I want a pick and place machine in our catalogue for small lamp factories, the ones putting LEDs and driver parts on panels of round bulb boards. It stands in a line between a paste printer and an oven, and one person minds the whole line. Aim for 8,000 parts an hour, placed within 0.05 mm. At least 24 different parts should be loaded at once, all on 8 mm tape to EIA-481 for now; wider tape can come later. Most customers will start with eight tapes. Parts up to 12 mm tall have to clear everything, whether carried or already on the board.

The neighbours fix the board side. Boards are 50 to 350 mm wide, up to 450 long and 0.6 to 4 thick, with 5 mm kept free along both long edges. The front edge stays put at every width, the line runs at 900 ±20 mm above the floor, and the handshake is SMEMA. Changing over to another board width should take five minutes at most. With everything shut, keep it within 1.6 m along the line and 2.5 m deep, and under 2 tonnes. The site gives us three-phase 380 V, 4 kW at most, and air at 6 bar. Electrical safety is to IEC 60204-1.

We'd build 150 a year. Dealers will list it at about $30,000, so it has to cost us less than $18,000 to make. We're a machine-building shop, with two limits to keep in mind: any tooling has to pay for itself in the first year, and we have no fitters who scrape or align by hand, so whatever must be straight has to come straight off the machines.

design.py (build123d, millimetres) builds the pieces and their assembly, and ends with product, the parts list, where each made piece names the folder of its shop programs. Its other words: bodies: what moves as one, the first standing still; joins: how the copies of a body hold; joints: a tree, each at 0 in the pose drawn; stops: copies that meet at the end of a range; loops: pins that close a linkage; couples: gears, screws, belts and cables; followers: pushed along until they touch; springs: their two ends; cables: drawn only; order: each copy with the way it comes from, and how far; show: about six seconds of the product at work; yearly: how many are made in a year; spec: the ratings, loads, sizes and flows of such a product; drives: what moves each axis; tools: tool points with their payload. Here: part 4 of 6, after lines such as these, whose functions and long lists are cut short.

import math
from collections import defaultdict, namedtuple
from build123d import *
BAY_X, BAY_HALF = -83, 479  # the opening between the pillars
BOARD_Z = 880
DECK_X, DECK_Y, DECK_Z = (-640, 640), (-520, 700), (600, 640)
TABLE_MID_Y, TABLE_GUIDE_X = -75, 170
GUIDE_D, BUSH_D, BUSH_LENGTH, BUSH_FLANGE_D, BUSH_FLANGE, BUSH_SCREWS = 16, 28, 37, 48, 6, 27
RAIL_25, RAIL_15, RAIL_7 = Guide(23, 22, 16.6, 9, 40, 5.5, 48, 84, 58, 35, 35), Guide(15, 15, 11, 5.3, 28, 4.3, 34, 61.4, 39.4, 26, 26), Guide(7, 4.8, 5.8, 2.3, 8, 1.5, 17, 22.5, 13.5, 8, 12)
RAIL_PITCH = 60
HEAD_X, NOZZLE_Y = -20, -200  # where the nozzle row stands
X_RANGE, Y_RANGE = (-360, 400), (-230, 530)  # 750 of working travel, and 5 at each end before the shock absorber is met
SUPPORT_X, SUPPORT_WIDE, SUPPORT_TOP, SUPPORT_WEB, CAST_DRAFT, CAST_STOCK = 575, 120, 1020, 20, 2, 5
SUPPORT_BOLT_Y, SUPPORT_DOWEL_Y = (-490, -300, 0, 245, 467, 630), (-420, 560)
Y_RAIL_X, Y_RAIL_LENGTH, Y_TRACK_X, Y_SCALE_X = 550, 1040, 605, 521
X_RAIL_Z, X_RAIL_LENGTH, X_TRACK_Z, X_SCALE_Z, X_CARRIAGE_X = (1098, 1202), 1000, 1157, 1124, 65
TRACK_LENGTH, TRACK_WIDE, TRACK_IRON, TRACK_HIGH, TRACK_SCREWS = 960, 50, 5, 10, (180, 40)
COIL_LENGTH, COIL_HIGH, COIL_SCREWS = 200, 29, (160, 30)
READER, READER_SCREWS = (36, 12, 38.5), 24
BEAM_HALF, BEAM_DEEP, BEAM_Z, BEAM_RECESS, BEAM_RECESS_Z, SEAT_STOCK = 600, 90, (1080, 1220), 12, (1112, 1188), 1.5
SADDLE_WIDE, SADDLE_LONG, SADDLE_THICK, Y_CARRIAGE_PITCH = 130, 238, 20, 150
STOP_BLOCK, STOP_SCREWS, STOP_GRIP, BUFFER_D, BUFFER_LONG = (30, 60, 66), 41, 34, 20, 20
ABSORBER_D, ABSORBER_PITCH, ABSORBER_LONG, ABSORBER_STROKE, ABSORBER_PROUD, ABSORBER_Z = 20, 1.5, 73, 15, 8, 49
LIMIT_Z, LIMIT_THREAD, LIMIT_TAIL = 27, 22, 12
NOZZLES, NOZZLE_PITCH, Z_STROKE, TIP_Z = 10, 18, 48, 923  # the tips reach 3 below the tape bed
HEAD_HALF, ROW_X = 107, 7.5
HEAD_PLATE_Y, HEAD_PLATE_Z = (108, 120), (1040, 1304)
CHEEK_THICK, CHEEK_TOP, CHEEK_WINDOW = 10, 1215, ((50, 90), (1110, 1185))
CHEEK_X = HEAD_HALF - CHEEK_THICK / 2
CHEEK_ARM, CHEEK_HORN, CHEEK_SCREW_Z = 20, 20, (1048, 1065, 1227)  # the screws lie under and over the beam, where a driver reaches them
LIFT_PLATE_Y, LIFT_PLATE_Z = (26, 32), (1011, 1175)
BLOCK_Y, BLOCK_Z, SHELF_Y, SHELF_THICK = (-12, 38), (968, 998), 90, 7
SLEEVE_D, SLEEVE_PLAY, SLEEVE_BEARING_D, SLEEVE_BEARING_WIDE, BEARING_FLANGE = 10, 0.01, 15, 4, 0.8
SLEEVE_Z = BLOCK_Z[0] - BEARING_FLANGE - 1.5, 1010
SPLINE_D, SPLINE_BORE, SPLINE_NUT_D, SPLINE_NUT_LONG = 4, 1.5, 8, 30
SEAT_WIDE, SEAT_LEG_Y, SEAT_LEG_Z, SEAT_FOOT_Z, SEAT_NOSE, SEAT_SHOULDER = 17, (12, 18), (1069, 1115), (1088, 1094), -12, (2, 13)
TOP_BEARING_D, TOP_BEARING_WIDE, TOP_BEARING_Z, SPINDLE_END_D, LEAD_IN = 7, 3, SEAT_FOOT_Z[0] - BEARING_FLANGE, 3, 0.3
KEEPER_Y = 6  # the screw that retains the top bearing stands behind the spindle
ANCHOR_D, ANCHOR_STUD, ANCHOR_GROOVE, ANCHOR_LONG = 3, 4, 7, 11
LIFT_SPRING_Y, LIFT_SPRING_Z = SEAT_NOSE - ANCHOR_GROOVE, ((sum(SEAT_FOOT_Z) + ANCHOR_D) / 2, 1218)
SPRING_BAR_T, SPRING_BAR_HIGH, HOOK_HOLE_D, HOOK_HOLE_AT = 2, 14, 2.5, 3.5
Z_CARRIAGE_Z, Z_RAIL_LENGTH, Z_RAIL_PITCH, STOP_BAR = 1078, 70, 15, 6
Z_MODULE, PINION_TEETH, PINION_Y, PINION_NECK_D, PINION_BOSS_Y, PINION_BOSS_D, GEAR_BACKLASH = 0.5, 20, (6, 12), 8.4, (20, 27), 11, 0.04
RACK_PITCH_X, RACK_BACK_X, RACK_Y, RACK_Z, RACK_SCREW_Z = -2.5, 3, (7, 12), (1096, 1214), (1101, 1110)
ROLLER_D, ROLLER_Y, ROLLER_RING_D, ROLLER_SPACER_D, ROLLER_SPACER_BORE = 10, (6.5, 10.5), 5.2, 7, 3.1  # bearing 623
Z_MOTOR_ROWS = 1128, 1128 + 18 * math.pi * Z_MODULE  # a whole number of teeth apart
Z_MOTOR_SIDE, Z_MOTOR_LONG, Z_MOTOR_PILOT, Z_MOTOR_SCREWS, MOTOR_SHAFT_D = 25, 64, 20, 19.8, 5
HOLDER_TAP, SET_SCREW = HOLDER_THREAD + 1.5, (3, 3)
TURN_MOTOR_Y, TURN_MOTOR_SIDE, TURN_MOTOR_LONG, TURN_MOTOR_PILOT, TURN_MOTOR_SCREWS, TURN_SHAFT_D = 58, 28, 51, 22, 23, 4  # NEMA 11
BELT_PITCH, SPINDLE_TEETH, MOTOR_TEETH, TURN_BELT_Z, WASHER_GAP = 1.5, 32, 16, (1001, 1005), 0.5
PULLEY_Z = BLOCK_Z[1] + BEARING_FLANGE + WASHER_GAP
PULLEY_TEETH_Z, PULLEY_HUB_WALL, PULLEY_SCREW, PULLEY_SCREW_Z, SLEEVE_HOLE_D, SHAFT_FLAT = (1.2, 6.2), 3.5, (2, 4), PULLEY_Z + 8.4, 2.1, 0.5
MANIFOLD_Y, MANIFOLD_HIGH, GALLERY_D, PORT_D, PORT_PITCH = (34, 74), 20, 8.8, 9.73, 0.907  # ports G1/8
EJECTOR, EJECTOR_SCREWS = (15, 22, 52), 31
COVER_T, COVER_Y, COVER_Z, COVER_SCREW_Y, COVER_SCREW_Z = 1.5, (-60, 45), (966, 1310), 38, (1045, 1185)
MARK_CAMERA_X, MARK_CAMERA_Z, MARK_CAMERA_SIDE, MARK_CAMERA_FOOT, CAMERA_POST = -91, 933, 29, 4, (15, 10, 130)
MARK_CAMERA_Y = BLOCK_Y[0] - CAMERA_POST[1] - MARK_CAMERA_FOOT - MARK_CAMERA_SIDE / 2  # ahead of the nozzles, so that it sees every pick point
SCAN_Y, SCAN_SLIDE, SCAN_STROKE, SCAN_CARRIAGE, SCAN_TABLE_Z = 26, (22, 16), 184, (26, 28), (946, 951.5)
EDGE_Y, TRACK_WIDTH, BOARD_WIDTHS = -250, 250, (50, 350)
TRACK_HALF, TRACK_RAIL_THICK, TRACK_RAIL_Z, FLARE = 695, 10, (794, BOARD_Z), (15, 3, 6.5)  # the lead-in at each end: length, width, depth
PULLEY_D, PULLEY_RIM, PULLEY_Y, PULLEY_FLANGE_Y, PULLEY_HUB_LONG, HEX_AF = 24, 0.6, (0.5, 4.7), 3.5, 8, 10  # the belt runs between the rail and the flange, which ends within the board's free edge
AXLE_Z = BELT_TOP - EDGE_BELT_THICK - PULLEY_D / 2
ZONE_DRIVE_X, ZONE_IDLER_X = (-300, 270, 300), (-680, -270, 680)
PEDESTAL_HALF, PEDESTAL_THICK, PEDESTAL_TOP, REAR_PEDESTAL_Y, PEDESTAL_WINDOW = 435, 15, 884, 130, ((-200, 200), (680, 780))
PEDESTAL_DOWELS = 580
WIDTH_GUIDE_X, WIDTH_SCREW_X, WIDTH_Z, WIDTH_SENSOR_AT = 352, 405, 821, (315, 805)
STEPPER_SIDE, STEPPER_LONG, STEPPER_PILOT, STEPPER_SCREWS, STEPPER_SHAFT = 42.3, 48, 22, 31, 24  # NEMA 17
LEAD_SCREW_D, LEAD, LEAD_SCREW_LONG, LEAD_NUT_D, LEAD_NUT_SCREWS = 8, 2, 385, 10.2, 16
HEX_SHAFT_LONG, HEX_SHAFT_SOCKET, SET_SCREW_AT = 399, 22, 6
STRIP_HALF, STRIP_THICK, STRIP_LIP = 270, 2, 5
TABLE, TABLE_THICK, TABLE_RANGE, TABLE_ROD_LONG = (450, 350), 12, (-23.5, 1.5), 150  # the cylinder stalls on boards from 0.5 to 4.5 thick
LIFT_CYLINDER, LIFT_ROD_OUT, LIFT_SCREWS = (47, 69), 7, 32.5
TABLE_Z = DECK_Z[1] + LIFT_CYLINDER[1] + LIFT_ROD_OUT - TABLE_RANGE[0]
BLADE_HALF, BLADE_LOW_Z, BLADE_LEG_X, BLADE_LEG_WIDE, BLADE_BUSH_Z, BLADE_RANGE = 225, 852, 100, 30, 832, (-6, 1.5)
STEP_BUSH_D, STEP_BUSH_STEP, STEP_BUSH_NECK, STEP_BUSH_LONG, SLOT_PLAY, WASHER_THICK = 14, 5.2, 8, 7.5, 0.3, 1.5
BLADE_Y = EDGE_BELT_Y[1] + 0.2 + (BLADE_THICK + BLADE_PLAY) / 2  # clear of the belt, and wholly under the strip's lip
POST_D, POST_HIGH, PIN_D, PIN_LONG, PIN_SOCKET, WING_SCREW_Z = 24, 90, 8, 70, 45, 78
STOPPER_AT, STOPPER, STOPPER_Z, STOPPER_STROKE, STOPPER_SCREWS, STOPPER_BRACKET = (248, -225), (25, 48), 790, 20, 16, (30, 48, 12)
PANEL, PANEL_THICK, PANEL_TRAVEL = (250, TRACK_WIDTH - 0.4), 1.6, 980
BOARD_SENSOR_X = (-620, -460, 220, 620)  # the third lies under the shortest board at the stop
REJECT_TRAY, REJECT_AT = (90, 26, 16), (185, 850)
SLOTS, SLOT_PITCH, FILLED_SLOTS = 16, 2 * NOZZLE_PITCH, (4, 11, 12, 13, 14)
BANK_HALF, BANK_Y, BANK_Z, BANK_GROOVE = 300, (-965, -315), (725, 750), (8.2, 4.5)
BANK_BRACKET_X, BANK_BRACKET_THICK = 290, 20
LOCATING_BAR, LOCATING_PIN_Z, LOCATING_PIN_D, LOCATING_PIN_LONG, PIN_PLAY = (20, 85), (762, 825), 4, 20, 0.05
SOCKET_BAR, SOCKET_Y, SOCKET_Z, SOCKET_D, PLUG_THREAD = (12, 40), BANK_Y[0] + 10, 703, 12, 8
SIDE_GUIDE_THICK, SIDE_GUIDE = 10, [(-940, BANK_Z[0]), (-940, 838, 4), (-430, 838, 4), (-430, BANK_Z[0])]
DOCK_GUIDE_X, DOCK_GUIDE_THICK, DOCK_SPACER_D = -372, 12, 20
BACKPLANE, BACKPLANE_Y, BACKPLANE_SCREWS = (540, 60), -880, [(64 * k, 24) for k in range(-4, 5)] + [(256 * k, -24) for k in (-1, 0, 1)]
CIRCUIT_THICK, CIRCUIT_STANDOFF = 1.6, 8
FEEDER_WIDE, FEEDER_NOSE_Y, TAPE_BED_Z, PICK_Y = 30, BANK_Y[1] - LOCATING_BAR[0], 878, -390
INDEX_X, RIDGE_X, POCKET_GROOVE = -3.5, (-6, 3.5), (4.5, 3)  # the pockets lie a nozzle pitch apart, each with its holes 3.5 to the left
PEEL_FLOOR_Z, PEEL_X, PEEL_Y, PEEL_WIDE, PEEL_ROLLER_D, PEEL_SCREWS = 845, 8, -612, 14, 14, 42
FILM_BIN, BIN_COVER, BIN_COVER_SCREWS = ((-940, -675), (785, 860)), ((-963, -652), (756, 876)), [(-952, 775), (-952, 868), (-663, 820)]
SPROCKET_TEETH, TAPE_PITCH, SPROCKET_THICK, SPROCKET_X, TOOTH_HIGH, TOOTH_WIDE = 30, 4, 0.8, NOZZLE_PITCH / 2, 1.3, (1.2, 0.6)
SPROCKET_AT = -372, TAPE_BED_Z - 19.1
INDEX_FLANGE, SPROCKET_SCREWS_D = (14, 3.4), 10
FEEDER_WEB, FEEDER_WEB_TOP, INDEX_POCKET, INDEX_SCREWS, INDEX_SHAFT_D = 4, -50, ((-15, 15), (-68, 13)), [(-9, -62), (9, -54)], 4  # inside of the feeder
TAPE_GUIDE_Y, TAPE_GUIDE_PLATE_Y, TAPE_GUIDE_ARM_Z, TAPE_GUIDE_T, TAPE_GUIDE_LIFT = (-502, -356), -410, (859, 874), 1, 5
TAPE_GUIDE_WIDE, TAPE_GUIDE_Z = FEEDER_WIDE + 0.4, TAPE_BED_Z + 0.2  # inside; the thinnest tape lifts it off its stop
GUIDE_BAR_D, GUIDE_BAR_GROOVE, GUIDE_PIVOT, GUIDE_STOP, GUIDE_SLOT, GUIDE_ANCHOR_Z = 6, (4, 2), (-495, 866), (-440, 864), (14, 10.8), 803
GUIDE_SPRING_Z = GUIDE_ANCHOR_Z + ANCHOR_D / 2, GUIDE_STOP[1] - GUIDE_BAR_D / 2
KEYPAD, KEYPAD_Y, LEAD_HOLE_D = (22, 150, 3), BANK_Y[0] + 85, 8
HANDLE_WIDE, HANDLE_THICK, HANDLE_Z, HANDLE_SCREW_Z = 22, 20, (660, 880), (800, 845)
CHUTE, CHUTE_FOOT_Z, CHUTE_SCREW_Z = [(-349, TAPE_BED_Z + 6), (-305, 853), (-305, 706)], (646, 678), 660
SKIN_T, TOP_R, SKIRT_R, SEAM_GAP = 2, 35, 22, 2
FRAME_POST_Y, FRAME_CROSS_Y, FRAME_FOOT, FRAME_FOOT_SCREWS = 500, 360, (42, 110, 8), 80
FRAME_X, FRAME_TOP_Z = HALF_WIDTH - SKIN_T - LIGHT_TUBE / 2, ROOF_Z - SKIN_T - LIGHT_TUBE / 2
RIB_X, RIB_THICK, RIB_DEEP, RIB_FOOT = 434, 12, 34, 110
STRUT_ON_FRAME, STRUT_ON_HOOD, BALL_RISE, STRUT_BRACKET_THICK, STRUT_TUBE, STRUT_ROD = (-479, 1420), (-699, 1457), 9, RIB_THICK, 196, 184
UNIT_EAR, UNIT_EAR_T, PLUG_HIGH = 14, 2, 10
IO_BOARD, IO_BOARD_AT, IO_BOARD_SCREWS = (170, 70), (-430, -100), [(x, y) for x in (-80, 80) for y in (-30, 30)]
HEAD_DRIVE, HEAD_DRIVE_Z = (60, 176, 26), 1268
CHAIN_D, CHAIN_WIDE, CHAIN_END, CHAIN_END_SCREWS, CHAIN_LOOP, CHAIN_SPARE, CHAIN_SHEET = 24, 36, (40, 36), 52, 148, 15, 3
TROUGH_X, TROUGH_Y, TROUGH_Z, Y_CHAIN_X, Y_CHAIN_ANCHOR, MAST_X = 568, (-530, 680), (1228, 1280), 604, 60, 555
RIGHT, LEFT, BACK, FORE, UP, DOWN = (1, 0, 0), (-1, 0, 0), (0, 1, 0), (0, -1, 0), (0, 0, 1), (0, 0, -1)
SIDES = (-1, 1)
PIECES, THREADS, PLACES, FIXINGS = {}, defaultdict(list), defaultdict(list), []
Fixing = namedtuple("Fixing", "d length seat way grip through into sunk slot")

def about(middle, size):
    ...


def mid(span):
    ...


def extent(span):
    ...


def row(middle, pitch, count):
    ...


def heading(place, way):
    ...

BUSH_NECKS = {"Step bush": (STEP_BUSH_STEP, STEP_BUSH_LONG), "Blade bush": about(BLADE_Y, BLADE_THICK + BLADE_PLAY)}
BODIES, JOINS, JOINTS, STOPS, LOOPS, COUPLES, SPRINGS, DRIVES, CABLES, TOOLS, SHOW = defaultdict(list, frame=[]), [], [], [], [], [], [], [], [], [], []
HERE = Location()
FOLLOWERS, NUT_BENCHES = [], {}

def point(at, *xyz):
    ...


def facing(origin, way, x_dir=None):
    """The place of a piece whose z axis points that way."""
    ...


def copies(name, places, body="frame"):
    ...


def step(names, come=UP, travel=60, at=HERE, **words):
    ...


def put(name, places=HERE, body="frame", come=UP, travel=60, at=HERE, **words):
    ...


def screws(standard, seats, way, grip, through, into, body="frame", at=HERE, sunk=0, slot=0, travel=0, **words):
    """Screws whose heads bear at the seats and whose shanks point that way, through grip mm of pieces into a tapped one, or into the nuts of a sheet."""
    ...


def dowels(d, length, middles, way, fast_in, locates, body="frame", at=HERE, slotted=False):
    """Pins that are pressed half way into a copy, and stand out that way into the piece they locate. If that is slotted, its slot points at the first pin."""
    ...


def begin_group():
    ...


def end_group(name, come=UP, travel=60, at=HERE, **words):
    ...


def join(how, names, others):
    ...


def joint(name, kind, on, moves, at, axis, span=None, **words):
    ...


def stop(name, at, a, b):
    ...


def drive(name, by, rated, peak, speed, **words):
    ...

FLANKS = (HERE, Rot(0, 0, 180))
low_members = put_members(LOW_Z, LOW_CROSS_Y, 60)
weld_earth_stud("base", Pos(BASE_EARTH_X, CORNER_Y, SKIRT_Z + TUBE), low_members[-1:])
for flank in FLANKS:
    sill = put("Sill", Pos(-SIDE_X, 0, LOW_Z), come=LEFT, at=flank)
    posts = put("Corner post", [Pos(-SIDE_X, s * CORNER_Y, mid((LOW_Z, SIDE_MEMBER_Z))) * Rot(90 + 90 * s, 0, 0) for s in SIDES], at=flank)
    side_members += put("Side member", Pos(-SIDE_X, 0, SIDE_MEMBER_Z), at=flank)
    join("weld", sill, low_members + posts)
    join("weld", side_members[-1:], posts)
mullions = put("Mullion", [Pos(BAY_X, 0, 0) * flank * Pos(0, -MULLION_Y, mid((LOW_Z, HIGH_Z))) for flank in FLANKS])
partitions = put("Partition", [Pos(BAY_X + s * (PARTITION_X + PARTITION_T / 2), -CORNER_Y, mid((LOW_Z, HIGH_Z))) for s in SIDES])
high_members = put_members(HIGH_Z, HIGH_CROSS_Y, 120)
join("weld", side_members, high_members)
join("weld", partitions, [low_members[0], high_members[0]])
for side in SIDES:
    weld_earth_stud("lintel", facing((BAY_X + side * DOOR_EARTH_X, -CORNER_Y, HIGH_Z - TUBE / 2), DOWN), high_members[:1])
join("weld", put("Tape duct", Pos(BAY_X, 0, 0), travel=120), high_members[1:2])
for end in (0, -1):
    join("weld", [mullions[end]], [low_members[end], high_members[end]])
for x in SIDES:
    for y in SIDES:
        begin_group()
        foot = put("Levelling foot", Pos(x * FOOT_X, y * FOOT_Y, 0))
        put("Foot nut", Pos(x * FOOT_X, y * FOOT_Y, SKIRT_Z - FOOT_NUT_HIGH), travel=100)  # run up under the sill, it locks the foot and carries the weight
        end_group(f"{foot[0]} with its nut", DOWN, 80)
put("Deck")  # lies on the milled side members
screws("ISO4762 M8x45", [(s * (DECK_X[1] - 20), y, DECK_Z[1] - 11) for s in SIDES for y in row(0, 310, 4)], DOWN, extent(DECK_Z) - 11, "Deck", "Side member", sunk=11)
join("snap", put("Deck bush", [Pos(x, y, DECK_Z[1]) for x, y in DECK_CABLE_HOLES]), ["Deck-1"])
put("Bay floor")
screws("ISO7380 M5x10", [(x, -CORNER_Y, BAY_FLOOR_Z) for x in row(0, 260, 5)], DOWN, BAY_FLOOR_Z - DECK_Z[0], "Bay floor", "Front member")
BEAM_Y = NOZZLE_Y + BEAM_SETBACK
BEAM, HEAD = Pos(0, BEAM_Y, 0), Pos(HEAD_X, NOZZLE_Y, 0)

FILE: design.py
SADDLE_Y, SADDLE_Z = BEAM_Y + BEAM_DEEP / 2, SUPPORT_TOP + RAIL_25.top
Y_MID, X_MID = SADDLE_Y + mid(Y_RANGE), HEAD_X + mid(X_RANGE)
ALONG_Y = Rot(0, 0, 90)


def grid(along, across, z, x=0, y=0):
    return [(x + a * along / 2, y + b * across / 2, z) for a in SIDES for b in SIDES]


def lay_track(at, bed, body):
    track = put("Magnet track", body=body, at=at)
    screws("ISO4762 M4x12", [(x, s * TRACK_SCREWS[1] / 2, TRACK_IRON) for x in row(0, TRACK_SCREWS[0], 6) for s in SIDES], DOWN, TRACK_IRON, "Magnet track", bed, body, at)
    return track

def fit_end_stop(at, bed, body):
    """A block with its shock absorber and limit sensor; at lies under the plunger's tip, with x toward the travel."""
    nose = STOP_BLOCK[0] / 2 + ABSORBER_PROUD
    at *= Pos(-ABSORBER_STROKE - nose, 0, 0)
    begin_group()
    block = put("Stop block", body=body, at=at)
    put("Limit sensor", facing((-STOP_BLOCK[0] / 2, 0, LIMIT_Z), RIGHT), body, LEFT, 42, at)
    absorber = put("Shock absorber", facing((nose, 0, ABSORBER_Z), RIGHT), body, LEFT, 60, at)
    end_group(f"{block[0]} with its absorber", UP, 80, at)
    screws("ISO4762 M8x45", [(0, s * STOP_SCREWS / 2, STOP_GRIP) for s in SIDES], DOWN, STOP_GRIP, "Stop block", bed, body, at, sunk=STOP_BLOCK[2] - STOP_GRIP)
    return absorber[0]


y_tracks, y_absorbers = [], []
for side, bed in zip(SIDES, ("Left Y support", "Right Y support")):
    dowels(10, 30, [(side * (SUPPORT_X + 20), y, DECK_Z[1]) for y in SUPPORT_DOWEL_Y], UP, "Deck-1", bed, slotted=True)
    support = put(bed, Pos(side * SUPPORT_X, 0, 0))
    screws("ISO4762 M12x60", [(side * (SUPPORT_X - 10), y, DECK_Z[0]) for y in SUPPORT_BOLT_Y], UP, extent(DECK_Z), "Deck", bed, travel=170)
    put("Y rail", Pos(side * Y_RAIL_X, Y_MID, SUPPORT_TOP) * ALONG_Y)
    under_head = RAIL_25.high - RAIL_25.sink
    screws("ISO4762 M6x25", [(side * Y_RAIL_X, y, SUPPORT_TOP + under_head) for y in row(Y_MID, RAIL_PITCH, 17)], DOWN, under_head, "Y rail", bed, sunk=RAIL_25.sink)
    put("Y carriage", [Pos(side * Y_RAIL_X, y, SUPPORT_TOP) * ALONG_Y for y in row(SADDLE_Y, Y_CARRIAGE_PITCH, 2)], "beam", FORE, 700)
    y_tracks += lay_track(Pos(side * Y_TRACK_X, Y_MID, SUPPORT_TOP) * ALONG_Y, bed, "frame")
    join("glue", put("Scale tape", Pos(side * Y_SCALE_X, Y_MID, SUPPORT_TOP) * ALONG_Y), support)
    y_absorbers = [fit_end_stop(Pos(side * Y_RAIL_X, SADDLE_Y + limit + end * SADDLE_LONG / 2, SUPPORT_TOP) * Rot(0, 0, -90 * end), bed, "frame") for end, limit in zip(SIDES, Y_RANGE)]

# The beam is built aside with its saddles, and lowered on the carriages
SADDLES = [Pos(0, SADDLE_Y, SADDLE_Z) * flank for flank in FLANKS]
begin_group()
beam = put("Beam", BEAM, "beam")
y_coils = []
for k, at in enumerate(SADDLES):
    dowels(6, 12, [(-Y_RAIL_X - 4, y, SADDLE_THICK) for y in about(0, 60)], DOWN, beam[0], "Saddle", "beam", at)
    begin_group()
    put("Saddle", Pos(-SUPPORT_X, 0, 0), "beam", at=at)
    put("Read head", Pos(-Y_SCALE_X, 0, 0) * ALONG_Y, "beam", DOWN, at=at)
    screws("ISO4762 M3x20", [(-Y_SCALE_X, y, 15) for y in row(0, READER_SCREWS, 2)], DOWN, 15, "Saddle", "Read head", "beam", at, sunk=5)
    y_coils += put("Motor coil", Pos(-Y_TRACK_X, 0, 0) * ALONG_Y, "beam", DOWN, at=at)
    screws("ISO4762 M5x20", grid(*COIL_SCREWS[::-1], 13, -Y_TRACK_X), DOWN, 13, "Saddle", "Motor coil", "beam", at, sunk=7)
    end_group(f"saddle {k + 1}", DOWN)
    screws("ISO4762 M8x25", grid(32, 32, 9, -Y_RAIL_X - 4), UP, 11, "Saddle", "Beam", "beam", at, sunk=9)
end_group("beam", UP, 120)
for at in SADDLES:
    screws("ISO4762 M6x20", [seat for y in row(0, Y_CARRIAGE_PITCH, 2) for seat in grid(RAIL_25.across, RAIL_25.along, 13, -Y_RAIL_X, y)], DOWN, 13, "Saddle", "Y carriage", "beam", at, sunk=7)
joint("y", "slide", "frame", "beam", (-Y_RAIL_X, SADDLE_Y, SADDLE_Z), BACK, Y_RANGE)
drive("y", [y_tracks[0], y_coils[0]], 300, 900, 1500)
for limit, absorber in zip(Y_RANGE, y_absorbers):
    stop("y", limit, "Saddle-2", absorber)

# X axis: the motor lies in the beam's recess, between the rails
for z in X_RAIL_Z:
    put("X rail", facing((X_MID, BEAM_Y, z), FORE), "beam", FORE)
    under_head = RAIL_15.high - RAIL_15.sink
    screws("ISO4762 M4x20", [(x, -under_head, z) for x in row(X_MID, RAIL_PITCH, 16)], BACK, under_head, "X rail", "Beam", "beam", BEAM, sunk=RAIL_15.sink)
    put("X carriage", [facing((HEAD_X + s * X_CARRIAGE_X, BEAM_Y, z), FORE) for s in SIDES], "head", LEFT, 750)
x_track = lay_track(facing((X_MID, BEAM_Y + BEAM_RECESS, X_TRACK_Z), FORE), "Beam", "beam")
join("glue", put("Scale tape", facing((X_MID, BEAM_Y + BEAM_RECESS, X_SCALE_Z), FORE), "beam", FORE), beam)

# Head plate, with the coil and the read head
NOZZLE_X, TURN_MOTOR_X = row(ROW_X, NOZZLE_PITCH, NOZZLES), row(ROW_X, 2 * NOZZLE_PITCH, NOZZLES // 2)
PINION_R = Z_MODULE * PINION_TEETH / 2
PINIONS = [(x + RACK_PITCH_X - PINION_R, Z_MOTOR_ROWS[(k + 1) % 2]) for k, x in enumerate(NOZZLE_X)]
x_absorbers = [fit_end_stop(facing((HEAD_X + limit + end * HEAD_HALF, BEAM_Y + BEAM_RECESS, X_TRACK_Z), FORE, (-end, 0, 0)), "Beam", "beam") for end, limit in zip(SIDES, X_RANGE)]
plate_front, plate_back = HEAD_PLATE_Y
begin_group()
put("Head plate", HEAD, "head")
dowels(4, 8, [(s * CHEEK_X, plate_front, z) for s in SIDES for z in (1098, 1180)], FORE, "Head plate-1", "Head cheek", "head", HEAD)
x_coil = put("Motor coil", facing((0, plate_back, X_TRACK_Z), FORE), "head", BACK, at=HEAD)
screws("ISO4762 M5x12", grid(*COIL_SCREWS, 5), DOWN, 5, "Head plate", "Motor coil", "head", HEAD * facing((0, plate_back, X_TRACK_Z), FORE), sunk=7)
put("Read head", facing((0, plate_back, X_SCALE_Z), FORE), "head", BACK, at=HEAD)
screws("ISO4762 M3x12", [(x, plate_back - 7, X_SCALE_Z) for x in row(0, READER_SCREWS, 2)], BACK, 7, "Head plate", "Read head", "head", HEAD, sunk=5)
end_group("head plate", FORE)
for z in X_RAIL_Z:
    screws("ISO4762 M4x12", [seat for s in SIDES for seat in grid(RAIL_15.along, RAIL_15.across, 7.5, s * X_CARRIAGE_X)], DOWN, 7.5, "Head plate", "X carriage", "head", HEAD * facing((0, plate_back, z), FORE), sunk=4.5)
joint("x", "slide", "beam", "head", point(HEAD, 0, plate_back, X_RAIL_Z[0]), RIGHT, X_RANGE)
drive("x", x_track + x_coil, 150, 350, 2000)
for limit, absorber in zip(X_RANGE, x_absorbers):
    stop("x", limit, "Head plate-1", absorber)


def mount_circuit(name, holes, at, carrier, body="frame"):
    """A board on standoffs; at lies on the carrier's face."""
    FIXINGS.extend(Fixing(3, 6, (at * Pos(*hole)).position, heading(at, DOWN), 0, (), carrier, 0, 0) for hole in holes)
    put("Board standoff", [Pos(*hole) for hole in holes], body, travel=12, at=at)
    put(name, Pos(0, 0, CIRCUIT_STANDOFF), body, travel=15, at=at)
    screws("ISO7380 M3x6", [(*hole, CIRCUIT_STANDOFF + CIRCUIT_THICK) for hole in holes], DOWN, CIRCUIT_THICK, (), None, body, at)


def fit_unit(name, long, at, carrier, body="frame"):
    put(name, body=body, at=at, travel=6)
    screws("ISO7380 M4x8", [(0, y, UNIT_EAR_T) for y in about(0, long + UNIT_EAR)], DOWN, UNIT_EAR_T, name, carrier, body, at)


def fit_anchor(at, carrier, body="frame"):
    FIXINGS.append(Fixing(ANCHOR_D, ANCHOR_STUD, at.position, heading(at, DOWN), 0, (), carrier, 0, 0))
    put("Spring anchor", body=body, travel=30, at=at)


def fit_chain_end(at, carrier, body):
    put("Chain end", at, body, travel=8)
    screws("ISO7380 M4x10", [(0, y, 4) for y in about(0, CHAIN_END_SCREWS)], DOWN, 4, "Chain end", carrier, body, at)
    return at * Pos(0, 0, CHAIN_END[1] / 2)


# Head electrics, and the ends of the two energy chains
fit_unit("Head drive", HEAD_DRIVE[1], HEAD * facing((0, plate_front, HEAD_DRIVE_Z), FORE, UP), "Head plate", "head")
mount_circuit("IO board", IO_BOARD_SCREWS, HEAD * facing((0, plate_back, HEAD_DRIVE_Z), BACK), "Head plate", "head")
put("Chain arm", HEAD, "head")
screws("ISO7380 M4x10", [(x, mid(HEAD_PLATE_Y), HEAD_PLATE_Z[1] + CHAIN_SHEET) for x in about(0, 30)], DOWN, CHAIN_SHEET, "Chain arm", "Head plate", "head", HEAD)
put("Chain mast", Pos(0, SADDLE_Y, 0), "beam")
screws("ISO7380 M4x10", grid(16, 36, BEAM_Z[1] + CHAIN_SHEET, MAST_X - 29, SADDLE_Y), DOWN, CHAIN_SHEET, "Chain mast", "Beam", "beam")
x_chain = fit_chain_end(Pos(X_MID, SADDLE_Y, BEAM_Z[1]), "Beam", "beam"), fit_chain_end(Pos(HEAD_X, SADDLE_Y, BEAM_Z[1] + CHAIN_LOOP), "Chain arm", "head")
y_chain_top = fit_chain_end(Pos(Y_CHAIN_X, SADDLE_Y, TROUGH_Z[0] + SKIN_T + CHAIN_LOOP) * ALONG_Y, "Chain mast", "beam")


def hang_on_bushes(name, place, body, bush, bushes, at=HERE, **words):
    """A strip that runs on step bushes under washers. Each bush has its place, the piece it is screwed to, and that piece's body."""
    out, long = heading(bushes[0][0], UP), BUSH_NECKS[bush][1]
    fitted = [put(bush, seat, owner, out, 15, at, **words)[0] for seat, _, owner in bushes]
    strip = put(name, place, body, out, 15, at, **words)[0]
    for seat, carrier, owner in bushes:
        put("Finishing washer", seat * Pos(0, 0, long), owner, out, 15, at, **words)
        screws("ISO7380 M5x12" if bush == "Blade bush" else "ISO7380 M5x16", [(0, 0, long + WASHER_THICK)], DOWN, long + WASHER_THICK, (), carrier, owner, at * seat, **words)
    return strip, fitted[-1]


# Lift table: it raises the two blades, which clamp the board's edges under the strips, and its posts bear the board's middle
LIFT = Pos(0, TABLE_MID_Y, 0)
table_top = TABLE_Z + TABLE_THICK
lift_cylinder = step(copies("Lift cylinder", LIFT * Pos(0, 0, DECK_Z[1])) + copies("Lift rod", LIFT * Pos(0, 0, TABLE_Z), "table"))
screws("ISO4762 M6x50", grid(LIFT_SCREWS, LIFT_SCREWS, DECK_Z[0]), UP, extent(DECK_Z), "Deck", "Lift cylinder", at=LIFT, travel=170)
put("Ball bush", [Pos(s * TABLE_GUIDE_X, 0, DECK_Z[1]) for s in SIDES], at=LIFT)
screws("ISO4762 M4x16", [seat for s in SIDES for seat in grid(BUSH_SCREWS, BUSH_SCREWS, DECK_Z[1] + BUSH_FLANGE, s * TABLE_GUIDE_X)], DOWN, BUSH_FLANGE, "Ball bush", "Deck", at=LIFT)
put("Table guide", [Pos(s * TABLE_GUIDE_X, 0, TABLE_Z - TABLE_ROD_LONG) for s in SIDES], "table", at=LIFT)
table = put("Lift table", Pos(0, 0, TABLE_Z), "table", at=LIFT)
screws("ISO4762 M8x25", [(s * TABLE_GUIDE_X, 0, table_top) for s in SIDES], DOWN, TABLE_THICK, "Lift table", "Table guide", "table", LIFT)
screws("ISO4762 M8x20", [(0, 0, table_top)], DOWN, TABLE_THICK, "Lift table", "Lift rod", "table", LIFT)
joint("table", "slide", "frame", "table", point(LIFT, 0, 0, TABLE_Z), UP, TABLE_RANGE)
drive("table", lift_cylinder, 300, 400, 85)

# Track: built aside, and pushed in through the left support
front_face, rear_face = EDGE_Y - TRACK_RAIL_THICK - PEDESTAL_THICK, REAR_PEDESTAL_Y + PEDESTAL_THICK
dowels(6, 12, [(x, front_face + PEDESTAL_THICK / 2, DECK_Z[1]) for x in about(0, PEDESTAL_DOWELS)], UP, "Deck-1", "Front pedestal", slotted=True)
begin_group()
for rail_name, body, y, inward in (("Fixed rail", "frame", EDGE_Y, BACK), ("Moving rail", "moving rail", EDGE_Y + TRACK_WIDTH, FORE)):
    outward, back_y, which = (0, -inward[1], 0), y - inward[1] * TRACK_RAIL_THICK, "front" if inward == BACK else "rear"
    begin_group()
    track_rail = put(rail_name, Pos(0, y, 0), body)
    for zone, (drive_x, idler_x) in enumerate(zip(ZONE_DRIVE_X, ZONE_IDLER_X), 1):
        wheel, idler = f"{which} pulley {zone}", f"{which} idler {zone}"
        outer, inner = copies("Hub bearing outer", facing((drive_x, y, AXLE_Z), outward), body), copies("Hub bearing inner", facing((drive_x, y, AXLE_Z), outward), wheel)
        step(outer + inner, inward, 15)
        pulley = put("Drive pulley", facing((drive_x, y, AXLE_Z), inward), wheel, inward, 20)
        join("press", outer, track_rail)
        join("press", inner, pulley)  # k5, drawn nominal
        idler_parts = step(copies("Idler hub", facing((idler_x, y, AXLE_Z), inward), body) + copies("Idler wheel", facing((idler_x, y, AXLE_Z), inward), idler), inward, 15)
        screws("ISO7380 M5x12", [(idler_x, y + inward[1] * (PULLEY_Y[1] + 0.5), AXLE_Z)], outward, PULLEY_Y[1] + 0.5, (), rail_name, body)
        belt = put("Middle belt" if zone == 2 else "End belt", facing((mid((drive_x, idler_x)), y, AXLE_Z), inward), body, in_place="threaded")[0]
        joint(wheel, "hinge", body, wheel, (drive_x, y, AXLE_Z), BACK)
        joint(idler, "hinge", body, idler, (idler_x, y, AXLE_Z), BACK)
        COUPLES.append({"follows": idler, "drive": wheel, "between": idler_parts[1:] + pulley, "belt": belt})
    put("Clamp strip", Pos(0, y, BOARD_Z) * Rot(0, 0, 90 - 90 * inward[1]), body)
    screws("ISO7380 M3x8", [(x, mid((y, back_y)), BOARD_Z + STRIP_THICK) for x in row(0, 120, 5)], DOWN, STRIP_THICK, "Clamp strip", rail_name, body)
    blade = f"{which} blade"
    meeting = hang_on_bushes("Clamp blade", Pos(0, y + inward[1] * BLADE_Y, 0), blade, "Blade bush", [(facing((s * BLADE_LEG_X, y, BLADE_BUSH_Z), inward), rail_name, body) for s in SIDES])
    joint(blade, "slide", body, blade, (BLADE_LEG_X, y + inward[1] * BLADE_Y, BLADE_BUSH_Z), UP, BLADE_RANGE)
    FOLLOWERS.append({"joint": blade, "between": [meeting[0], table[0]], "toward": -1})
    for limit in BLADE_RANGE:
        stop(blade, limit, *meeting)
    if which == "front":
        put("Front pedestal", Pos(0, front_face, 0), come=FORE)
        screws("ISO4762 M6x16", [(x, front_face + 8, WIDTH_Z) for x in row(0, 200, 5)], BACK, PEDESTAL_THICK - 8, "Front pedestal", rail_name, sunk=8)
        guides = put("Width guide", [facing((s * WIDTH_GUIDE_X, back_y, WIDTH_Z), BACK) for s in SIDES], come=BACK)
        screws("ISO4762 M8x30", [(s * WIDTH_GUIDE_X, front_face, WIDTH_Z) for s in SIDES], BACK, PEDESTAL_THICK, "Front pedestal", "Width guide")
        JOINS.extend([sleeve, guide, "press"] for sleeve, guide in zip(put("Width stop", [facing((s * WIDTH_GUIDE_X, y, WIDTH_Z), BACK) for s in SIDES], come=BACK, travel=400), guides))
        for x in BOARD_SENSOR_X:
            put("Board sensor", Pos(x, y, WIDTH_Z), come=BACK)
            screws("ISO4762 M3x12", [(u, y + 4, WIDTH_Z) for u in about(x, 24)], FORE, 4, "Board sensor", rail_name)
        put("Stopper bracket", Pos(STOPPER_AT[0], back_y, STOPPER_Z), come=BACK)
        screws("ISO4762 M4x25", [(x, front_face, STOPPER_Z - STOPPER_BRACKET[2] / 2) for x in about(STOPPER_AT[0], STOPPER_SCREWS)], BACK, PEDESTAL_THICK, "Front pedestal", "Stopper bracket")
        stopper = step(copies("Stopper cylinder", Pos(*STOPPER_AT, STOPPER_Z)) + copies("Stopper pin", Pos(*STOPPER_AT, STOPPER_Z + 8 + STOPPER_STROKE), "stopper"), BACK)
        screws("ISO4762 M4x20", grid(STOPPER_SCREWS, STOPPER_SCREWS, STOPPER_Z - STOPPER_BRACKET[2], *STOPPER_AT)[::3], UP, STOPPER_BRACKET[2], "Stopper bracket", "Stopper cylinder")
    else:
        for side in SIDES:
            put("Ball bush", facing((side * WIDTH_GUIDE_X, back_y, WIDTH_Z), BACK), body, BACK)
            screws("ISO4762 M4x16", grid(BUSH_SCREWS, BUSH_SCREWS, BUSH_FLANGE), DOWN, BUSH_FLANGE, "Ball bush", rail_name, body, PLACES["Ball bush"][-1])
            put("Lead nut", facing((side * WIDTH_SCREW_X, back_y, WIDTH_Z), BACK), body, BACK)
            screws("ISO4762 M3x12", [(x, 0, 3.5) for x in about(0, LEAD_NUT_SCREWS)], DOWN, 3.5, "Lead nut", rail_name, body, PLACES["Lead nut"][-1])
    end_group(f"{which} rail", BACK, 200)
put("Rear pedestal", Pos(0, REAR_PEDESTAL_Y, 0), come=BACK)
stop("width", BOARD_WIDTHS[1] - TRACK_WIDTH, "Moving rail-1", put("Buffer", facing((0, REAR_PEDESTAL_Y, WIDTH_Z), FORE), come=FORE, travel=20)[0])
stop("width", BOARD_WIDTHS[0] - TRACK_WIDTH, "Ball bush-3", "Width stop-1")
put("Limit sensor", [facing((s * WIDTH_SENSOR_AT[0], rear_face, WIDTH_SENSOR_AT[1]), FORE) for s in SIDES], come=BACK, travel=30)  # each width motor homes on its own
screws("ISO4762 M8x30", [(s * WIDTH_GUIDE_X, rear_face, WIDTH_Z) for s in SIDES], FORE, PEDESTAL_THICK, "Rear pedestal", "Width guide")
joint("width", "slide", "frame", "moving rail", (WIDTH_GUIDE_X, EDGE_Y + TRACK_WIDTH, WIDTH_Z), BACK, [w - TRACK_WIDTH for w in BOARD_WIDTHS], after={"table": TABLE_RANGE[0]})
for k, side in enumerate(SIDES, 1):
    at, body = facing((side * WIDTH_SCREW_X, rear_face, WIDTH_Z), FORE), f"width screw {k}"
    width_motor = step(copies("Width motor", at) + copies("Lead screw", at, body), BACK, 420)
    screws("ISO4762 M3x55", grid(STEPPER_SCREWS, STEPPER_SCREWS, -STEPPER_LONG), UP, STEPPER_LONG, "Width motor", "Rear pedestal", at=at)
    joint(body, "hinge", "frame", body, at.position, BACK)
    COUPLES.append({"follows": body, "drive": "width", "ratio": -360 / LEAD, "between": [width_motor[1], f"Lead nut-{k}"], "unit": True})
drive("width", width_motor, 240, 400, 30)
for zone, x in enumerate(ZONE_DRIVE_X, 1):
    at, body = facing((x, front_face, AXLE_Z), BACK) if zone == 2 else facing((x, rear_face, AXLE_Z), FORE), f"feed {zone}"
    begin_group()
    motor = step(copies("Feed motor", at) + copies("Feed motor shaft", at, body))
    hex_shaft = put("Hexagon shaft", Pos(0, 0, 4), body, travel=30, at=at)
    put("Set screw", facing((0, HEX_AF / 2, 4 + SET_SCREW_AT), BACK), body, BACK, 10, at)
    end_group(f"feed drive {zone}", DOWN, 430, at)
    screws("ISO4762 M3x55", grid(STEPPER_SCREWS, STEPPER_SCREWS, -STEPPER_LONG), UP, STEPPER_LONG, "Feed motor", "Front pedestal" if zone == 2 else "Rear pedestal", at=at)
    joint(body, "hinge", "frame", body, at.position, BACK)
    for which, k in (("front", zone), ("rear", zone + 3)):  # both pulleys slide on the hexagon, which is drawn out with its motor to change a belt
        COUPLES.append({"follows": f"{which} pulley {zone}", "drive": body, "ratio": 1, "between": [f"Drive pulley-{k}"] + hex_shaft})
    drive(body, motor, 0.3, 0.5, 4500)
put("Reject tray", Pos(REJECT_AT[0], front_face, REJECT_AT[1]), come=FORE)
screws("ISO7380 M3x8", [(x, front_face - 1, REJECT_AT[1] + REJECT_TRAY[2] + 8) for x in about(REJECT_AT[0], 60)], BACK, 1, "Reject tray", "Front pedestal")
end_group("track", path=[[0, 0, 45], [-1400, 0, 0]])
for pedestal_name, y in (("Front pedestal", front_face), ("Rear pedestal", REAR_PEDESTAL_Y)):
    screws("ISO4762 M6x55", [(x, y + PEDESTAL_THICK / 2, DECK_Z[0]) for x in row(0, 270, 4)], UP, extent(DECK_Z), "Deck", pedestal_name, travel=170)
put("Tape chute", come=FORE, travel=300)
screws("ISO7380 M4x10", [(x, front_face - SKIN_T, CHUTE_SCREW_Z) for x in row(BAY_X, 170, 4)], BACK, SKIN_T, "Tape chute", "Front pedestal")
joint("stopper", "slide", "frame", "stopper", (*STOPPER_AT, STOPPER_Z + STOPPER[1]), UP, (-STOPPER_STROKE, 0))
drive("stopper", stopper, 45, 56, 100)

# Spindle unit: built and tried on the bench, it comes off the head plate whole. First ten sleeves in their bearings, and a motor and belt for each pair.
LANES = [(k + 1, HEAD * Pos(x, 0, 0)) for k, x in enumerate(NOZZLE_X)]
shelf_z = BLOCK_Z[1] - SHELF_THICK
begin_group()
block = put("Spindle block", HEAD, "head")
for n, lane in LANES:
    body = f"sleeve {n}"
    for z, way, come in ((BLOCK_Z[0] - BEARING_FLANGE, UP, DOWN), (BLOCK_Z[1] + BEARING_FLANGE, DOWN, UP)):
        outer, inner = copies("Sleeve bearing outer", lane * facing((0, 0, z), way), "head"), copies("Sleeve bearing inner", lane * facing((0, 0, z), way), body)
        step(outer + inner, come, 10)
        join("press", outer, block)
    put("Spindle sleeve", lane, body, DOWN)
    put("Wave washer", lane * Pos(0, 0, PULLEY_Z - WASHER_GAP), body, travel=20)  # it preloads both bearings against the sleeve's shoulder
    put("Spindle pulley", lane * Pos(0, 0, PULLEY_Z) * Rot(0, 0, 180), body, travel=20)
for m, x in enumerate(TURN_MOTOR_X, 1):
    at, body = HEAD * Pos(x, TURN_MOTOR_Y, shelf_z), f"turn rotor {m}"
    motor = step(copies("Turn motor", at, "head") + copies("Turn motor shaft", at, body), DOWN, 40)
    screws("ISO4762 M2.5x10", grid(TURN_MOTOR_SCREWS, TURN_MOTOR_SCREWS, SHELF_THICK), DOWN, SHELF_THICK, "Spindle block", "Turn motor", "head", at, slot=2)
    put("Motor pulley", HEAD * Pos(x, TURN_MOTOR_Y, PULLEY_Z), body, travel=20)
    put("Pulley screw", facing((x, TURN_MOTOR_Y + TURN_SHAFT_D / 2 - SHAFT_FLAT + PULLEY_SCREW[1], PULLEY_SCREW_Z), BACK), body, BACK, 10, HEAD)
    belt = put("Turn belt", HEAD * Pos(x, 0, 0), "head", in_place="threaded")[0]  # walked over the hubs with the motor slid forward
    joint(body, "hinge", "head", body, at.position, UP)
    first, second = 2 * m - 1, 2 * m
    joint(f"turn {first}", "hinge", "head", f"sleeve {first}", point(HEAD, x - NOZZLE_PITCH / 2, 0, mid(BLOCK_Z)), UP, (-180, 180))
    joint(f"turn {second}", "hinge", "head", f"sleeve {second}", point(HEAD, x + NOZZLE_PITCH / 2, 0, mid(BLOCK_Z)), UP)
    COUPLES.append({"follows": body, "drive": f"turn {first}", "between": [f"Motor pulley-{m}", f"Spindle pulley-{first}"], "belt": belt})
    COUPLES.append({"follows": f"turn {second}", "drive": f"turn {first}", "between": [f"Spindle pulley-{second}", f"Spindle pulley-{first}"], "belt": belt})
    drive(f"turn {first}", motor, 0.06, 0.1, 1800)
dowels(4, 8, [(s * CHEEK_X, 64, BLOCK_Z[1]) for s in SIDES], UP, block[0], "Head cheek", "head", HEAD)
for side, cheek in zip(SIDES, put("Head cheek", [Pos(s * CHEEK_X, 0, 0) for s in SIDES], "head", at=HEAD)):
    dowels(4, 8, [(side * CHEEK_X, LIFT_PLATE_Y[1], 1085)], FORE, cheek, "Lift plate", "head", HEAD)
screws("ISO4762 M4x16", [(s * CHEEK_X, y, shelf_z) for s in SIDES for y in (48, 80)], UP, SHELF_THICK, "Spindle block", "Head cheek", "head", HEAD)

# Lift plate: a rail, seat, rack, pinion and servo for each nozzle, and a roller behind the rack that keeps it in mesh
face, rail_z = LIFT_PLATE_Y[0], Z_CARRIAGE_Z - Z_STROKE / 2
begin_group()
put("Lift plate", HEAD, "head")
for (n, lane), (x, z) in zip(LANES, PINIONS):
    slide, rotor, at = f"seat {n}", f"z rotor {n}", HEAD * facing((x, LIFT_PLATE_Y[1], z), FORE)
    begin_group()
    motor = step(copies("Z motor", at, "head") + copies("Z motor shaft", at, rotor))
    pinion = put("Pinion", facing((x, PINION_Y[0], z), BACK), rotor, FORE, 20, HEAD)
    put("Set screw", facing((x, mid(PINION_BOSS_Y), z + MOTOR_SHAFT_D / 2 - SHAFT_FLAT + SET_SCREW[1]), UP), rotor, UP, 10, HEAD)
    end_group(f"z motor {n}", BACK, 100)
    screws("ISO4762 M3x10", grid(Z_MOTOR_SCREWS, Z_MOTOR_SCREWS, extent(LIFT_PLATE_Y))[::3], DOWN, extent(LIFT_PLATE_Y), "Lift plate", "Z motor", "head", at)
    joint(f"z {n}", "slide", "head", slide, point(lane, 0, SEAT_LEG_Y[1], Z_CARRIAGE_Z), UP, (-Z_STROKE, 0))
    joint(rotor, "hinge", "head", rotor, at.position, FORE)
    COUPLES.append({"follows": rotor, "drive": f"z {n}", "ratio": math.degrees(1 / PINION_R), "between": [pinion[0], f"Rack-{n}"]})
    drive(f"z {n}", motor, 20, 55, 800)
for (n, lane), (_, mesh_z) in zip(LANES, PINIONS):
    slide, under_head = f"seat {n}", RAIL_7.high - RAIL_7.sink
    put("Z rail", facing((0, face, rail_z), FORE, UP), "head", FORE, at=lane)
    screws("ISO4762 M2x8", [(0, face - under_head, z) for z in row(rail_z, Z_RAIL_PITCH, 4)], BACK, under_head, "Z rail", "Lift plate", "head", lane, sunk=RAIL_7.sink)
    carriage = put("Z carriage", facing((0, face, Z_CARRIAGE_Z), FORE, UP), slide, DOWN, 90, lane)[0]
    begin_group()
    seat = put("Spindle seat", lane, slide)
    bearing = step(copies("Top bearing outer", lane * Pos(0, 0, TOP_BEARING_Z), slide) + copies("Top bearing inner", lane * Pos(0, 0, TOP_BEARING_Z), f"spindle {n}"), DOWN, 30)
    join("press", bearing[:1], seat)
    screws("ISO7380 M3x6", [(0, KEEPER_Y, TOP_BEARING_Z)], UP, BEARING_FLANGE, (), "Spindle seat", slide, lane)  # its head laps the bearing's flange, and carries the hanging spindle
    fit_anchor(lane * facing((0, SEAT_NOSE, mid(SEAT_FOOT_Z)), FORE), "Spindle seat", slide)
    end_group(f"{seat[0]} with its bearing", FORE)
    screws("ISO4762 M2x8", grid(RAIL_7.across, RAIL_7.along, 0), DOWN, extent(SEAT_LEG_Y), "Spindle seat", "Z carriage", slide, lane * facing((0, SEAT_LEG_Y[0], Z_CARRIAGE_Z), FORE))
    put("Rack", lane, slide, FORE)
    screws("ISO4762 M2x10", [(0, RACK_Y[0], z) for z in RACK_SCREW_Z], BACK, extent(RACK_Y), "Rack", "Spindle seat", slide, lane)
    roller, at = f"rack roller {n}", lane * facing((RACK_BACK_X + ROLLER_D / 2, ROLLER_Y[1], mesh_z), FORE)
    put("Roller spacer", Pos(0, 0, ROLLER_Y[1] - face), "head", at=at)
    step(copies("Rack roller inner", at, "head") + copies("Rack roller outer", at, roller), FORE, 30)
    screws("ISO4762 M3x25", [(0, 0, extent(ROLLER_Y))], DOWN, face - ROLLER_Y[0], (), "Lift plate", "head", at)
    joint(roller, "hinge", "head", roller, at.position, FORE)
    COUPLES.append({"follows": roller, "drive": f"z {n}", "between": [f"Rack roller outer-{n}", f"Rack-{n}"], "friction": True})
    stop(f"z {n}", -Z_STROKE, carriage, "Stop bar-1")
    stop(f"z {n}", 0, carriage, "Stop bar-2")
for z in about(rail_z, Z_STROKE + RAIL_7.long + STOP_BAR):
    put("Stop bar", Pos(ROW_X, face, z), "head", LEFT, 220, HEAD)
    screws("ISO4762 M3x12", [(x, LIFT_PLATE_Y[1], z) for x in row(ROW_X, 4 * NOZZLE_PITCH, 3)], FORE, extent(LIFT_PLATE_Y), "Lift plate", "Stop bar", "head", HEAD)
end_group("lift plate", FORE, 150)
screws("ISO4762 M4x16", [(s * CHEEK_X, face, z) for s in SIDES for z in (1025, 1065, 1103)], BACK, extent(LIFT_PLATE_Y), "Lift plate", "Head cheek", "head", HEAD)

# Spindles: each hangs in its seat's bearing and is turned by its spline nut; a spring holds it up when its servo is off
put("Spring bar", HEAD, "head", FORE)
screws("ISO7380 M4x10", [(s * CHEEK_X, LIFT_SPRING_Y - SPRING_BAR_T / 2, CHEEK_TOP - CHEEK_ARM / 2) for s in SIDES], BACK, SPRING_BAR_T, "Spring bar", "Head cheek", "head", HEAD)
for n, lane in LANES:
    spindle, sleeve, slide = f"spindle {n}", f"sleeve {n}", f"seat {n}"
    nut, shaft = copies("Spline nut", lane * Pos(0, 0, SLEEVE_Z[1] - SPLINE_NUT_LONG), sleeve), copies("Spline shaft", lane, spindle)
    step(nut + shaft, DOWN, 150)
    put("Pulley screw", facing((0, SHAFT_FLAT - SPLINE_NUT_D / 2 - PULLEY_SCREW[1], PULLEY_SCREW_Z), FORE), sleeve, FORE, 10, lane)
    put("Rotary joint", lane * Pos(0, 0, TOP_BEARING_Z + TOP_BEARING_WIDE), spindle, travel=140)
    holder = put("Nozzle holder", lane, spindle, DOWN, 20)  # both ends of the spindle get thread sealant
    nozzle = put("Nozzle", lane * Pos(0, 0, TIP_Z), spindle, DOWN, 20)
    join("press", nozzle, holder)  # gripped by its O-ring, and pulled out by hand
    spring = put("Lift spring", lane * Pos(0, LIFT_SPRING_Y, LIFT_SPRING_Z[0]), "head", FORE)[0]
    SPRINGS.append({"copy": spring, "from": [slide, point(lane, 0, LIFT_SPRING_Y, LIFT_SPRING_Z[0])], "to": ["head", point(lane, 0, LIFT_SPRING_Y, LIFT_SPRING_Z[1])]})
    joint(f"nozzle {n}", "hinge", slide, spindle, point(lane, 0, 0, TOP_BEARING_Z), UP)
    COUPLES.append({"follows": f"nozzle {n}", "drive": f"turn {n}", "ratio": 1, "between": shaft + nut})
    TOOLS.append({"on": nozzle[0], "at": point(lane, 0, 0, TIP_Z), "payload_kg": 0.001})

# Vacuum, cameras and cover
MANIFOLD = HEAD * Pos(0, mid(MANIFOLD_Y), CHEEK_TOP)
put("Manifold", MANIFOLD, "head")
screws("ISO4762 M4x30", grid(2 * CHEEK_X, 26, MANIFOLD_HIGH), DOWN, MANIFOLD_HIGH, "Manifold", "Head cheek", "head", MANIFOLD)
put("Port plug", facing((-HEAD_HALF, 0, MANIFOLD_HIGH / 2), LEFT), "head", LEFT, 20, MANIFOLD)
put("Air fitting", facing((HEAD_HALF, 0, MANIFOLD_HIGH / 2), RIGHT), "head", RIGHT, 20, MANIFOLD)
put("Ejector", [Pos(x, 0, MANIFOLD_HIGH) for x in NOZZLE_X], "head", at=MANIFOLD)
screws("ISO4762 M3x10", [(x, y, MANIFOLD_HIGH + 4) for x in NOZZLE_X for y in about(0, EJECTOR_SCREWS)], DOWN, 4, "Ejector", "Manifold", "head", MANIFOLD)
post_y = BLOCK_Y[0] - CAMERA_POST[1]
dowels(4, 8, [(MARK_CAMERA_X, BLOCK_Y[0], mid(BLOCK_Z))], FORE, block[0], "Camera post", "head", HEAD)
put("Camera post", Pos(MARK_CAMERA_X, mid((post_y, BLOCK_Y[0])), BLOCK_Z[0]), "head", FORE, at=HEAD)
screws("ISO4762 M4x20", [(MARK_CAMERA_X, post_y, z) for z in about(mid(BLOCK_Z), 18)], BACK, CAMERA_POST[1], "Camera post", "Spindle block", "head", HEAD)

put("Mark camera", Pos(MARK_CAMERA_X, MARK_CAMERA_Y, MARK_CAMERA_Z), "head", FORE, at=HEAD)
screws("ISO4762 M4x12", [(MARK_CAMERA_X, post_y - MARK_CAMERA_FOOT, MARK_CAMERA_Z + z) for z in (142, 158)], BACK, MARK_CAMERA_FOOT, "Mark camera", "Camera post", "head", HEAD)
SCANNER = HEAD * Pos(-SCAN_STROKE / 2, SCAN_Y, 0)  # parked beside the first nozzle while any nozzle is down
scan_axis = step(copies("Scan slide", HEAD * Pos(0, SCAN_Y, 0), "head") + copies("Scan carriage", SCANNER, "scanner"), DOWN)
screws("ISO4762 M3x10", [(x, SCAN_Y, BLOCK_Z[0] - 3.5) for x in row(0, 65, 3)], UP, 3.5, "Scan slide", "Spindle block", "head", HEAD, sunk=3.5, travel=30)
put("Part camera", SCANNER, "scanner", DOWN)
screws("ISO7380 M3x8", [(x, SCAN_CARRIAGE[1] / 2 - 4, SCAN_TABLE_Z[0] - 3) for x in about(0, 12)], UP, 3, "Part camera", "Scan carriage", "scanner", SCANNER)
joint("scan", "slide", "head", "scanner", point(SCANNER, 0, 0, BLOCK_Z[0] - 10), RIGHT, (0, SCAN_STROKE))
drive("scan", scan_axis, 20, 55, 1200)
for limit in (0, SCAN_STROKE):
    stop("scan", limit, *scan_axis[::-1])
end_group("spindle unit", FORE, 200)
screws("ISO4762 M4x16", [(s * CHEEK_X, plate_front + 7, z) for s in SIDES for z in CHEEK_SCREW_Z], FORE, 7, "Head plate", "Head cheek", "head", HEAD, sunk=5)
put("Head cover", HEAD, "head", FORE, 100)
for side in SIDES:
    screws("ISO7380 M3x8", [(side * (HEAD_HALF + COVER_T), COVER_SCREW_Y, z) for z in COVER_SCREW_Z], (-side, 0, 0), COVER_T, "Head cover", "Head cheek", "head", HEAD)

# The panel, and its supports: they stick to the table by their magnets, and are lifted off before the width is changed
PANEL_X, PANEL_Y = STOPPER_AT[0] - 3.1 - PANEL[0] / 2, EDGE_Y + TRACK_WIDTH / 2
for k, at in enumerate([Pos(x, y, table_top) for x in row(PANEL_X, 80, 3) for y in row(PANEL_Y, 160, 2)], 1):
    body = f"support {k}"
    begin_group()
    post, magnet = put("Support post", at, body), put("Post magnet", at, body, DOWN, 10)
    put("Support pin", at * Pos(0, 0, BOARD_Z - PANEL_THICK - table_top), body)
    put("Wing screw", at * facing((0, -PIN_D / 2 - 12, WING_SCREW_Z), FORE), body, FORE, 15)
    end_group(f"{post[0]} with its pin", path=[[0, 0, 10], [0, PANEL_Y - at.position.Y, 0], [STOPPER_AT[0] - 30 - at.position.X, 0, 0], [0, 0, 800]])
    join("glue", magnet, post)
    joint(body, "slide", "table", body, at.position, UP, (0, 30), loose=True, after={"panel": PANEL_TRAVEL})
put("Bulb panel", Pos(PANEL_X, PANEL_Y, BOARD_Z), "panel", LEFT, 950)
joint("panel", "slide", "frame", "panel", (PANEL_X, PANEL_Y, BOARD_Z), LEFT, (0, PANEL_TRAVEL), loose=True)

# Feeder bank
BAY = Pos(BAY_X, 0, 0)
SLOT_X = row(0, SLOT_PITCH, SLOTS)
LATCH_Z = BANK_Z[0] + 11
dowels(8, 24, [(s * BANK_BRACKET_X, -410, DECK_Z[1]) for s in SIDES], UP, "Deck-1", "Bank bracket", at=BAY)
begin_group()
put("Bank plate", BAY)
put("Bank bracket", [Pos(s * BANK_BRACKET_X, 0, 0) for s in SIDES], come=DOWN, at=BAY)
screws("ISO4762 M6x30", [(s * BANK_BRACKET_X, y, BANK_Z[1] - 7) for s in SIDES for y in row(-630, 250, 3)], DOWN, extent(BANK_Z) - 7, "Bank plate", "Bank bracket", at=BAY, sunk=7)
put("Locating bar", BAY)
screws("ISO4762 M6x30", [(x, FEEDER_NOSE_Y + LOCATING_BAR[0] / 2, BANK_Z[0] + 7) for x in row(0, 4 * SLOT_PITCH, 4)], UP, extent(BANK_Z) - 7, "Bank plate", "Locating bar", at=BAY, sunk=7)
put("Socket bar", BAY, come=DOWN)
screws("ISO4762 M4x50", [(x, SOCKET_Y + SOCKET_BAR[0] / 2, BANK_Z[0] - SOCKET_BAR[1]) for x in row(0, 4 * SLOT_PITCH, 4)], UP, SOCKET_BAR[1], "Socket bar", "Bank plate", at=BAY)
put("Feeder socket", [facing((x, SOCKET_Y, SOCKET_Z), FORE) for x in SLOT_X], come=FORE, travel=20, at=BAY)
mount_circuit("Feeder backplane", BACKPLANE_SCREWS, BAY * facing((0, BACKPLANE_Y, BANK_Z[0]), DOWN), "Bank plate")
put("Side guide", Pos(-BANK_HALF - SIDE_GUIDE_THICK / 2, 0, 0), come=LEFT, at=BAY)
screws("ISO4762 M5x20", [(-BANK_HALF - SIDE_GUIDE_THICK, y, mid(BANK_Z)) for y in (-920, -560, -460)], RIGHT, SIDE_GUIDE_THICK, "Side guide", "Bank plate", at=BAY)
dock_screws, dock_face = [(-725, 630), (-685, 700), (-830, 700)], DOCK_GUIDE_X - DOCK_GUIDE_THICK / 2
put("Dock spacer", [facing((-BANK_HALF, y, z), LEFT) for y, z in dock_screws], come=LEFT, at=BAY)
put("Dock guide", Pos(DOCK_GUIDE_X, 0, 0), come=LEFT, at=BAY)
screws("ISO4762 M8x90", [(dock_face, y, z) for y, z in dock_screws], RIGHT, -dock_face - BANK_HALF, ("Dock guide", "Dock spacer"), "Bank bracket", at=BAY)
end_group("feeder bank", path=[[0, 0, 14], [0, -800, 0]])
screws("ISO4762 M8x55", [(s * BANK_BRACKET_X, y, DECK_Z[0]) for s in SIDES for y in (-490, -332)], UP, extent(DECK_Z), "Deck", "Bank bracket", at=BAY, travel=170)


def fit_feeder(n, slot):
    """The left index drive is the right one turned about an upright line between the sprockets."""
    at, half = BAY * Pos(SLOT_X[slot], 0, 0), FEEDER_WIDE / 2
    begin_group()
    feeder = put("Feeder body", at)
    join("press", put("Locating pin", [facing((0, FEEDER_NOSE_Y - LOCATING_PIN_LONG / 2, z), BACK) for z in LOCATING_PIN_Z], come=BACK, travel=15, at=at), feeder)
    for letter, flank in zip("ab", FLANKS):
        lane, index = at * Pos(INDEX_X, *SPROCKET_AT) * flank, f"index {n}{letter}"
        motor = step(copies("Index motor", lane) + copies("Index shaft", lane, index), RIGHT, 20, lane)
        screws("ISO4762 M2x5", [(FEEDER_WEB / 2 + 2, y, z) for y, z in INDEX_SCREWS], LEFT, 2, "Index motor", "Feeder body", at=lane, travel=20)
        put("Sprocket", facing((SPROCKET_X - SPROCKET_THICK / 2, 0, 0), RIGHT), index, RIGHT, 15, lane)  # the flat clocks its teeth
        screws("ISO4762 M2x4", [point(spot, 0, 0, SPROCKET_THICK) for spot in PolarLocations(SPROCKET_SCREWS_D / 2, 3)], DOWN, SPROCKET_THICK, "Sprocket", "Index shaft", index, PLACES["Sprocket"][-1])
        joint(index, "hinge", "frame", index, point(lane, SPROCKET_X, 0, 0), LEFT)
        drive(index, motor, 0.05, 0.08, 360)
    for letter, x in zip("ab", (PEEL_X, -PEEL_X)):
        peel = f"peel {n}{letter}"
        motor = step(copies("Peel drive", at * Pos(x, PEEL_Y, PEEL_FLOOR_Z)) + copies("Peel roller", at * Pos(x, PEEL_Y, PEEL_FLOOR_Z + 24), peel))
        screws("ISO4762 M3x10", [(x, y, PEEL_FLOOR_Z + 4) for y in about(PEEL_Y, PEEL_SCREWS)], DOWN, 4, "Peel drive", "Feeder body", at=at)
        joint(peel, "hinge", "frame", peel, PLACES["Peel roller"][-1].position, RIGHT)
        drive(peel, motor, 0.02, 0.04, 720)
    guide = f"tape guide {n}"
    bars = put("Guide bar", [facing((0, *spot), RIGHT) for spot in (GUIDE_PIVOT, GUIDE_STOP)], guide, RIGHT, at=at)
    fit_anchor(at * facing((-ANCHOR_GROOVE, GUIDE_STOP[0], GUIDE_ANCHOR_Z), RIGHT), "Feeder body")
    spring = put("Guide spring", Pos(0, GUIDE_STOP[0], GUIDE_SPRING_Z[0]), come=RIGHT, at=at)[0]
    SPRINGS.append({"copy": spring, "from": ["frame", point(at, 0, GUIDE_STOP[0], GUIDE_SPRING_Z[0])], "to": [guide, point(at, 0, GUIDE_STOP[0], GUIDE_SPRING_Z[1])]})
    put("Tape guide", at, guide)
    joint(guide, "hinge", "frame", guide, point(at, 0, *GUIDE_PIVOT), RIGHT, (0, TAPE_GUIDE_LIFT))
    for limit in (0, TAPE_GUIDE_LIFT):
        stop(guide, limit, bars[1], feeder[0])
    for side in SIDES:
        put("Bin cover", Pos(side * (half + 0.5), 0, 0), come=(side, 0, 0), at=at)
        screws("ISO7380 M3x6", [(side * (half + 1), y, z) for y, z in BIN_COVER_SCREWS], (-side, 0, 0), 1, "Bin cover", "Feeder body", at=at)
        screws("ISO7380 M3x6", [(side * (TAPE_GUIDE_WIDE / 2 + TAPE_GUIDE_T), *spot) for spot in (GUIDE_PIVOT, GUIDE_STOP)], (-side, 0, 0), TAPE_GUIDE_T, "Tape guide", "Guide bar", guide, at)
    put("Feeder handle", at, come=FORE)
    screws("ISO4762 M4x20", [(0, BANK_Y[0] - 12, z) for z in HANDLE_SCREW_Z], BACK, 12, "Feeder handle", "Feeder body", at=at, sunk=HANDLE_THICK - 12)
    put("Feeder plug", facing((0, BANK_Y[0], SOCKET_Z), BACK), come=BACK, travel=15, at=at)
    join("glue", put("Feeder keypad", Pos(0, KEYPAD_Y, TAPE_BED_Z), at=at), feeder)
    end_group(f"feeder {n}", FORE, 720)
    put("Latch screw", facing((0, BANK_Y[0] - HANDLE_THICK, LATCH_Z), FORE), come=FORE, at=at)


for n, slot in enumerate(FILLED_SLOTS, 1):
    fit_feeder(n, slot)

# Cover frame: welded aside, and bolted on the base
ENDS = [BAY * flank for flank in FLANKS]  # front and back
STRUT_X = RIB_X - RIB_THICK / 2 - BALL_RISE
begin_group()
bearers = put("Roof bearer", [Pos(0, s * FRAME_CROSS_Y, FRAME_TOP_Z) for s in SIDES])
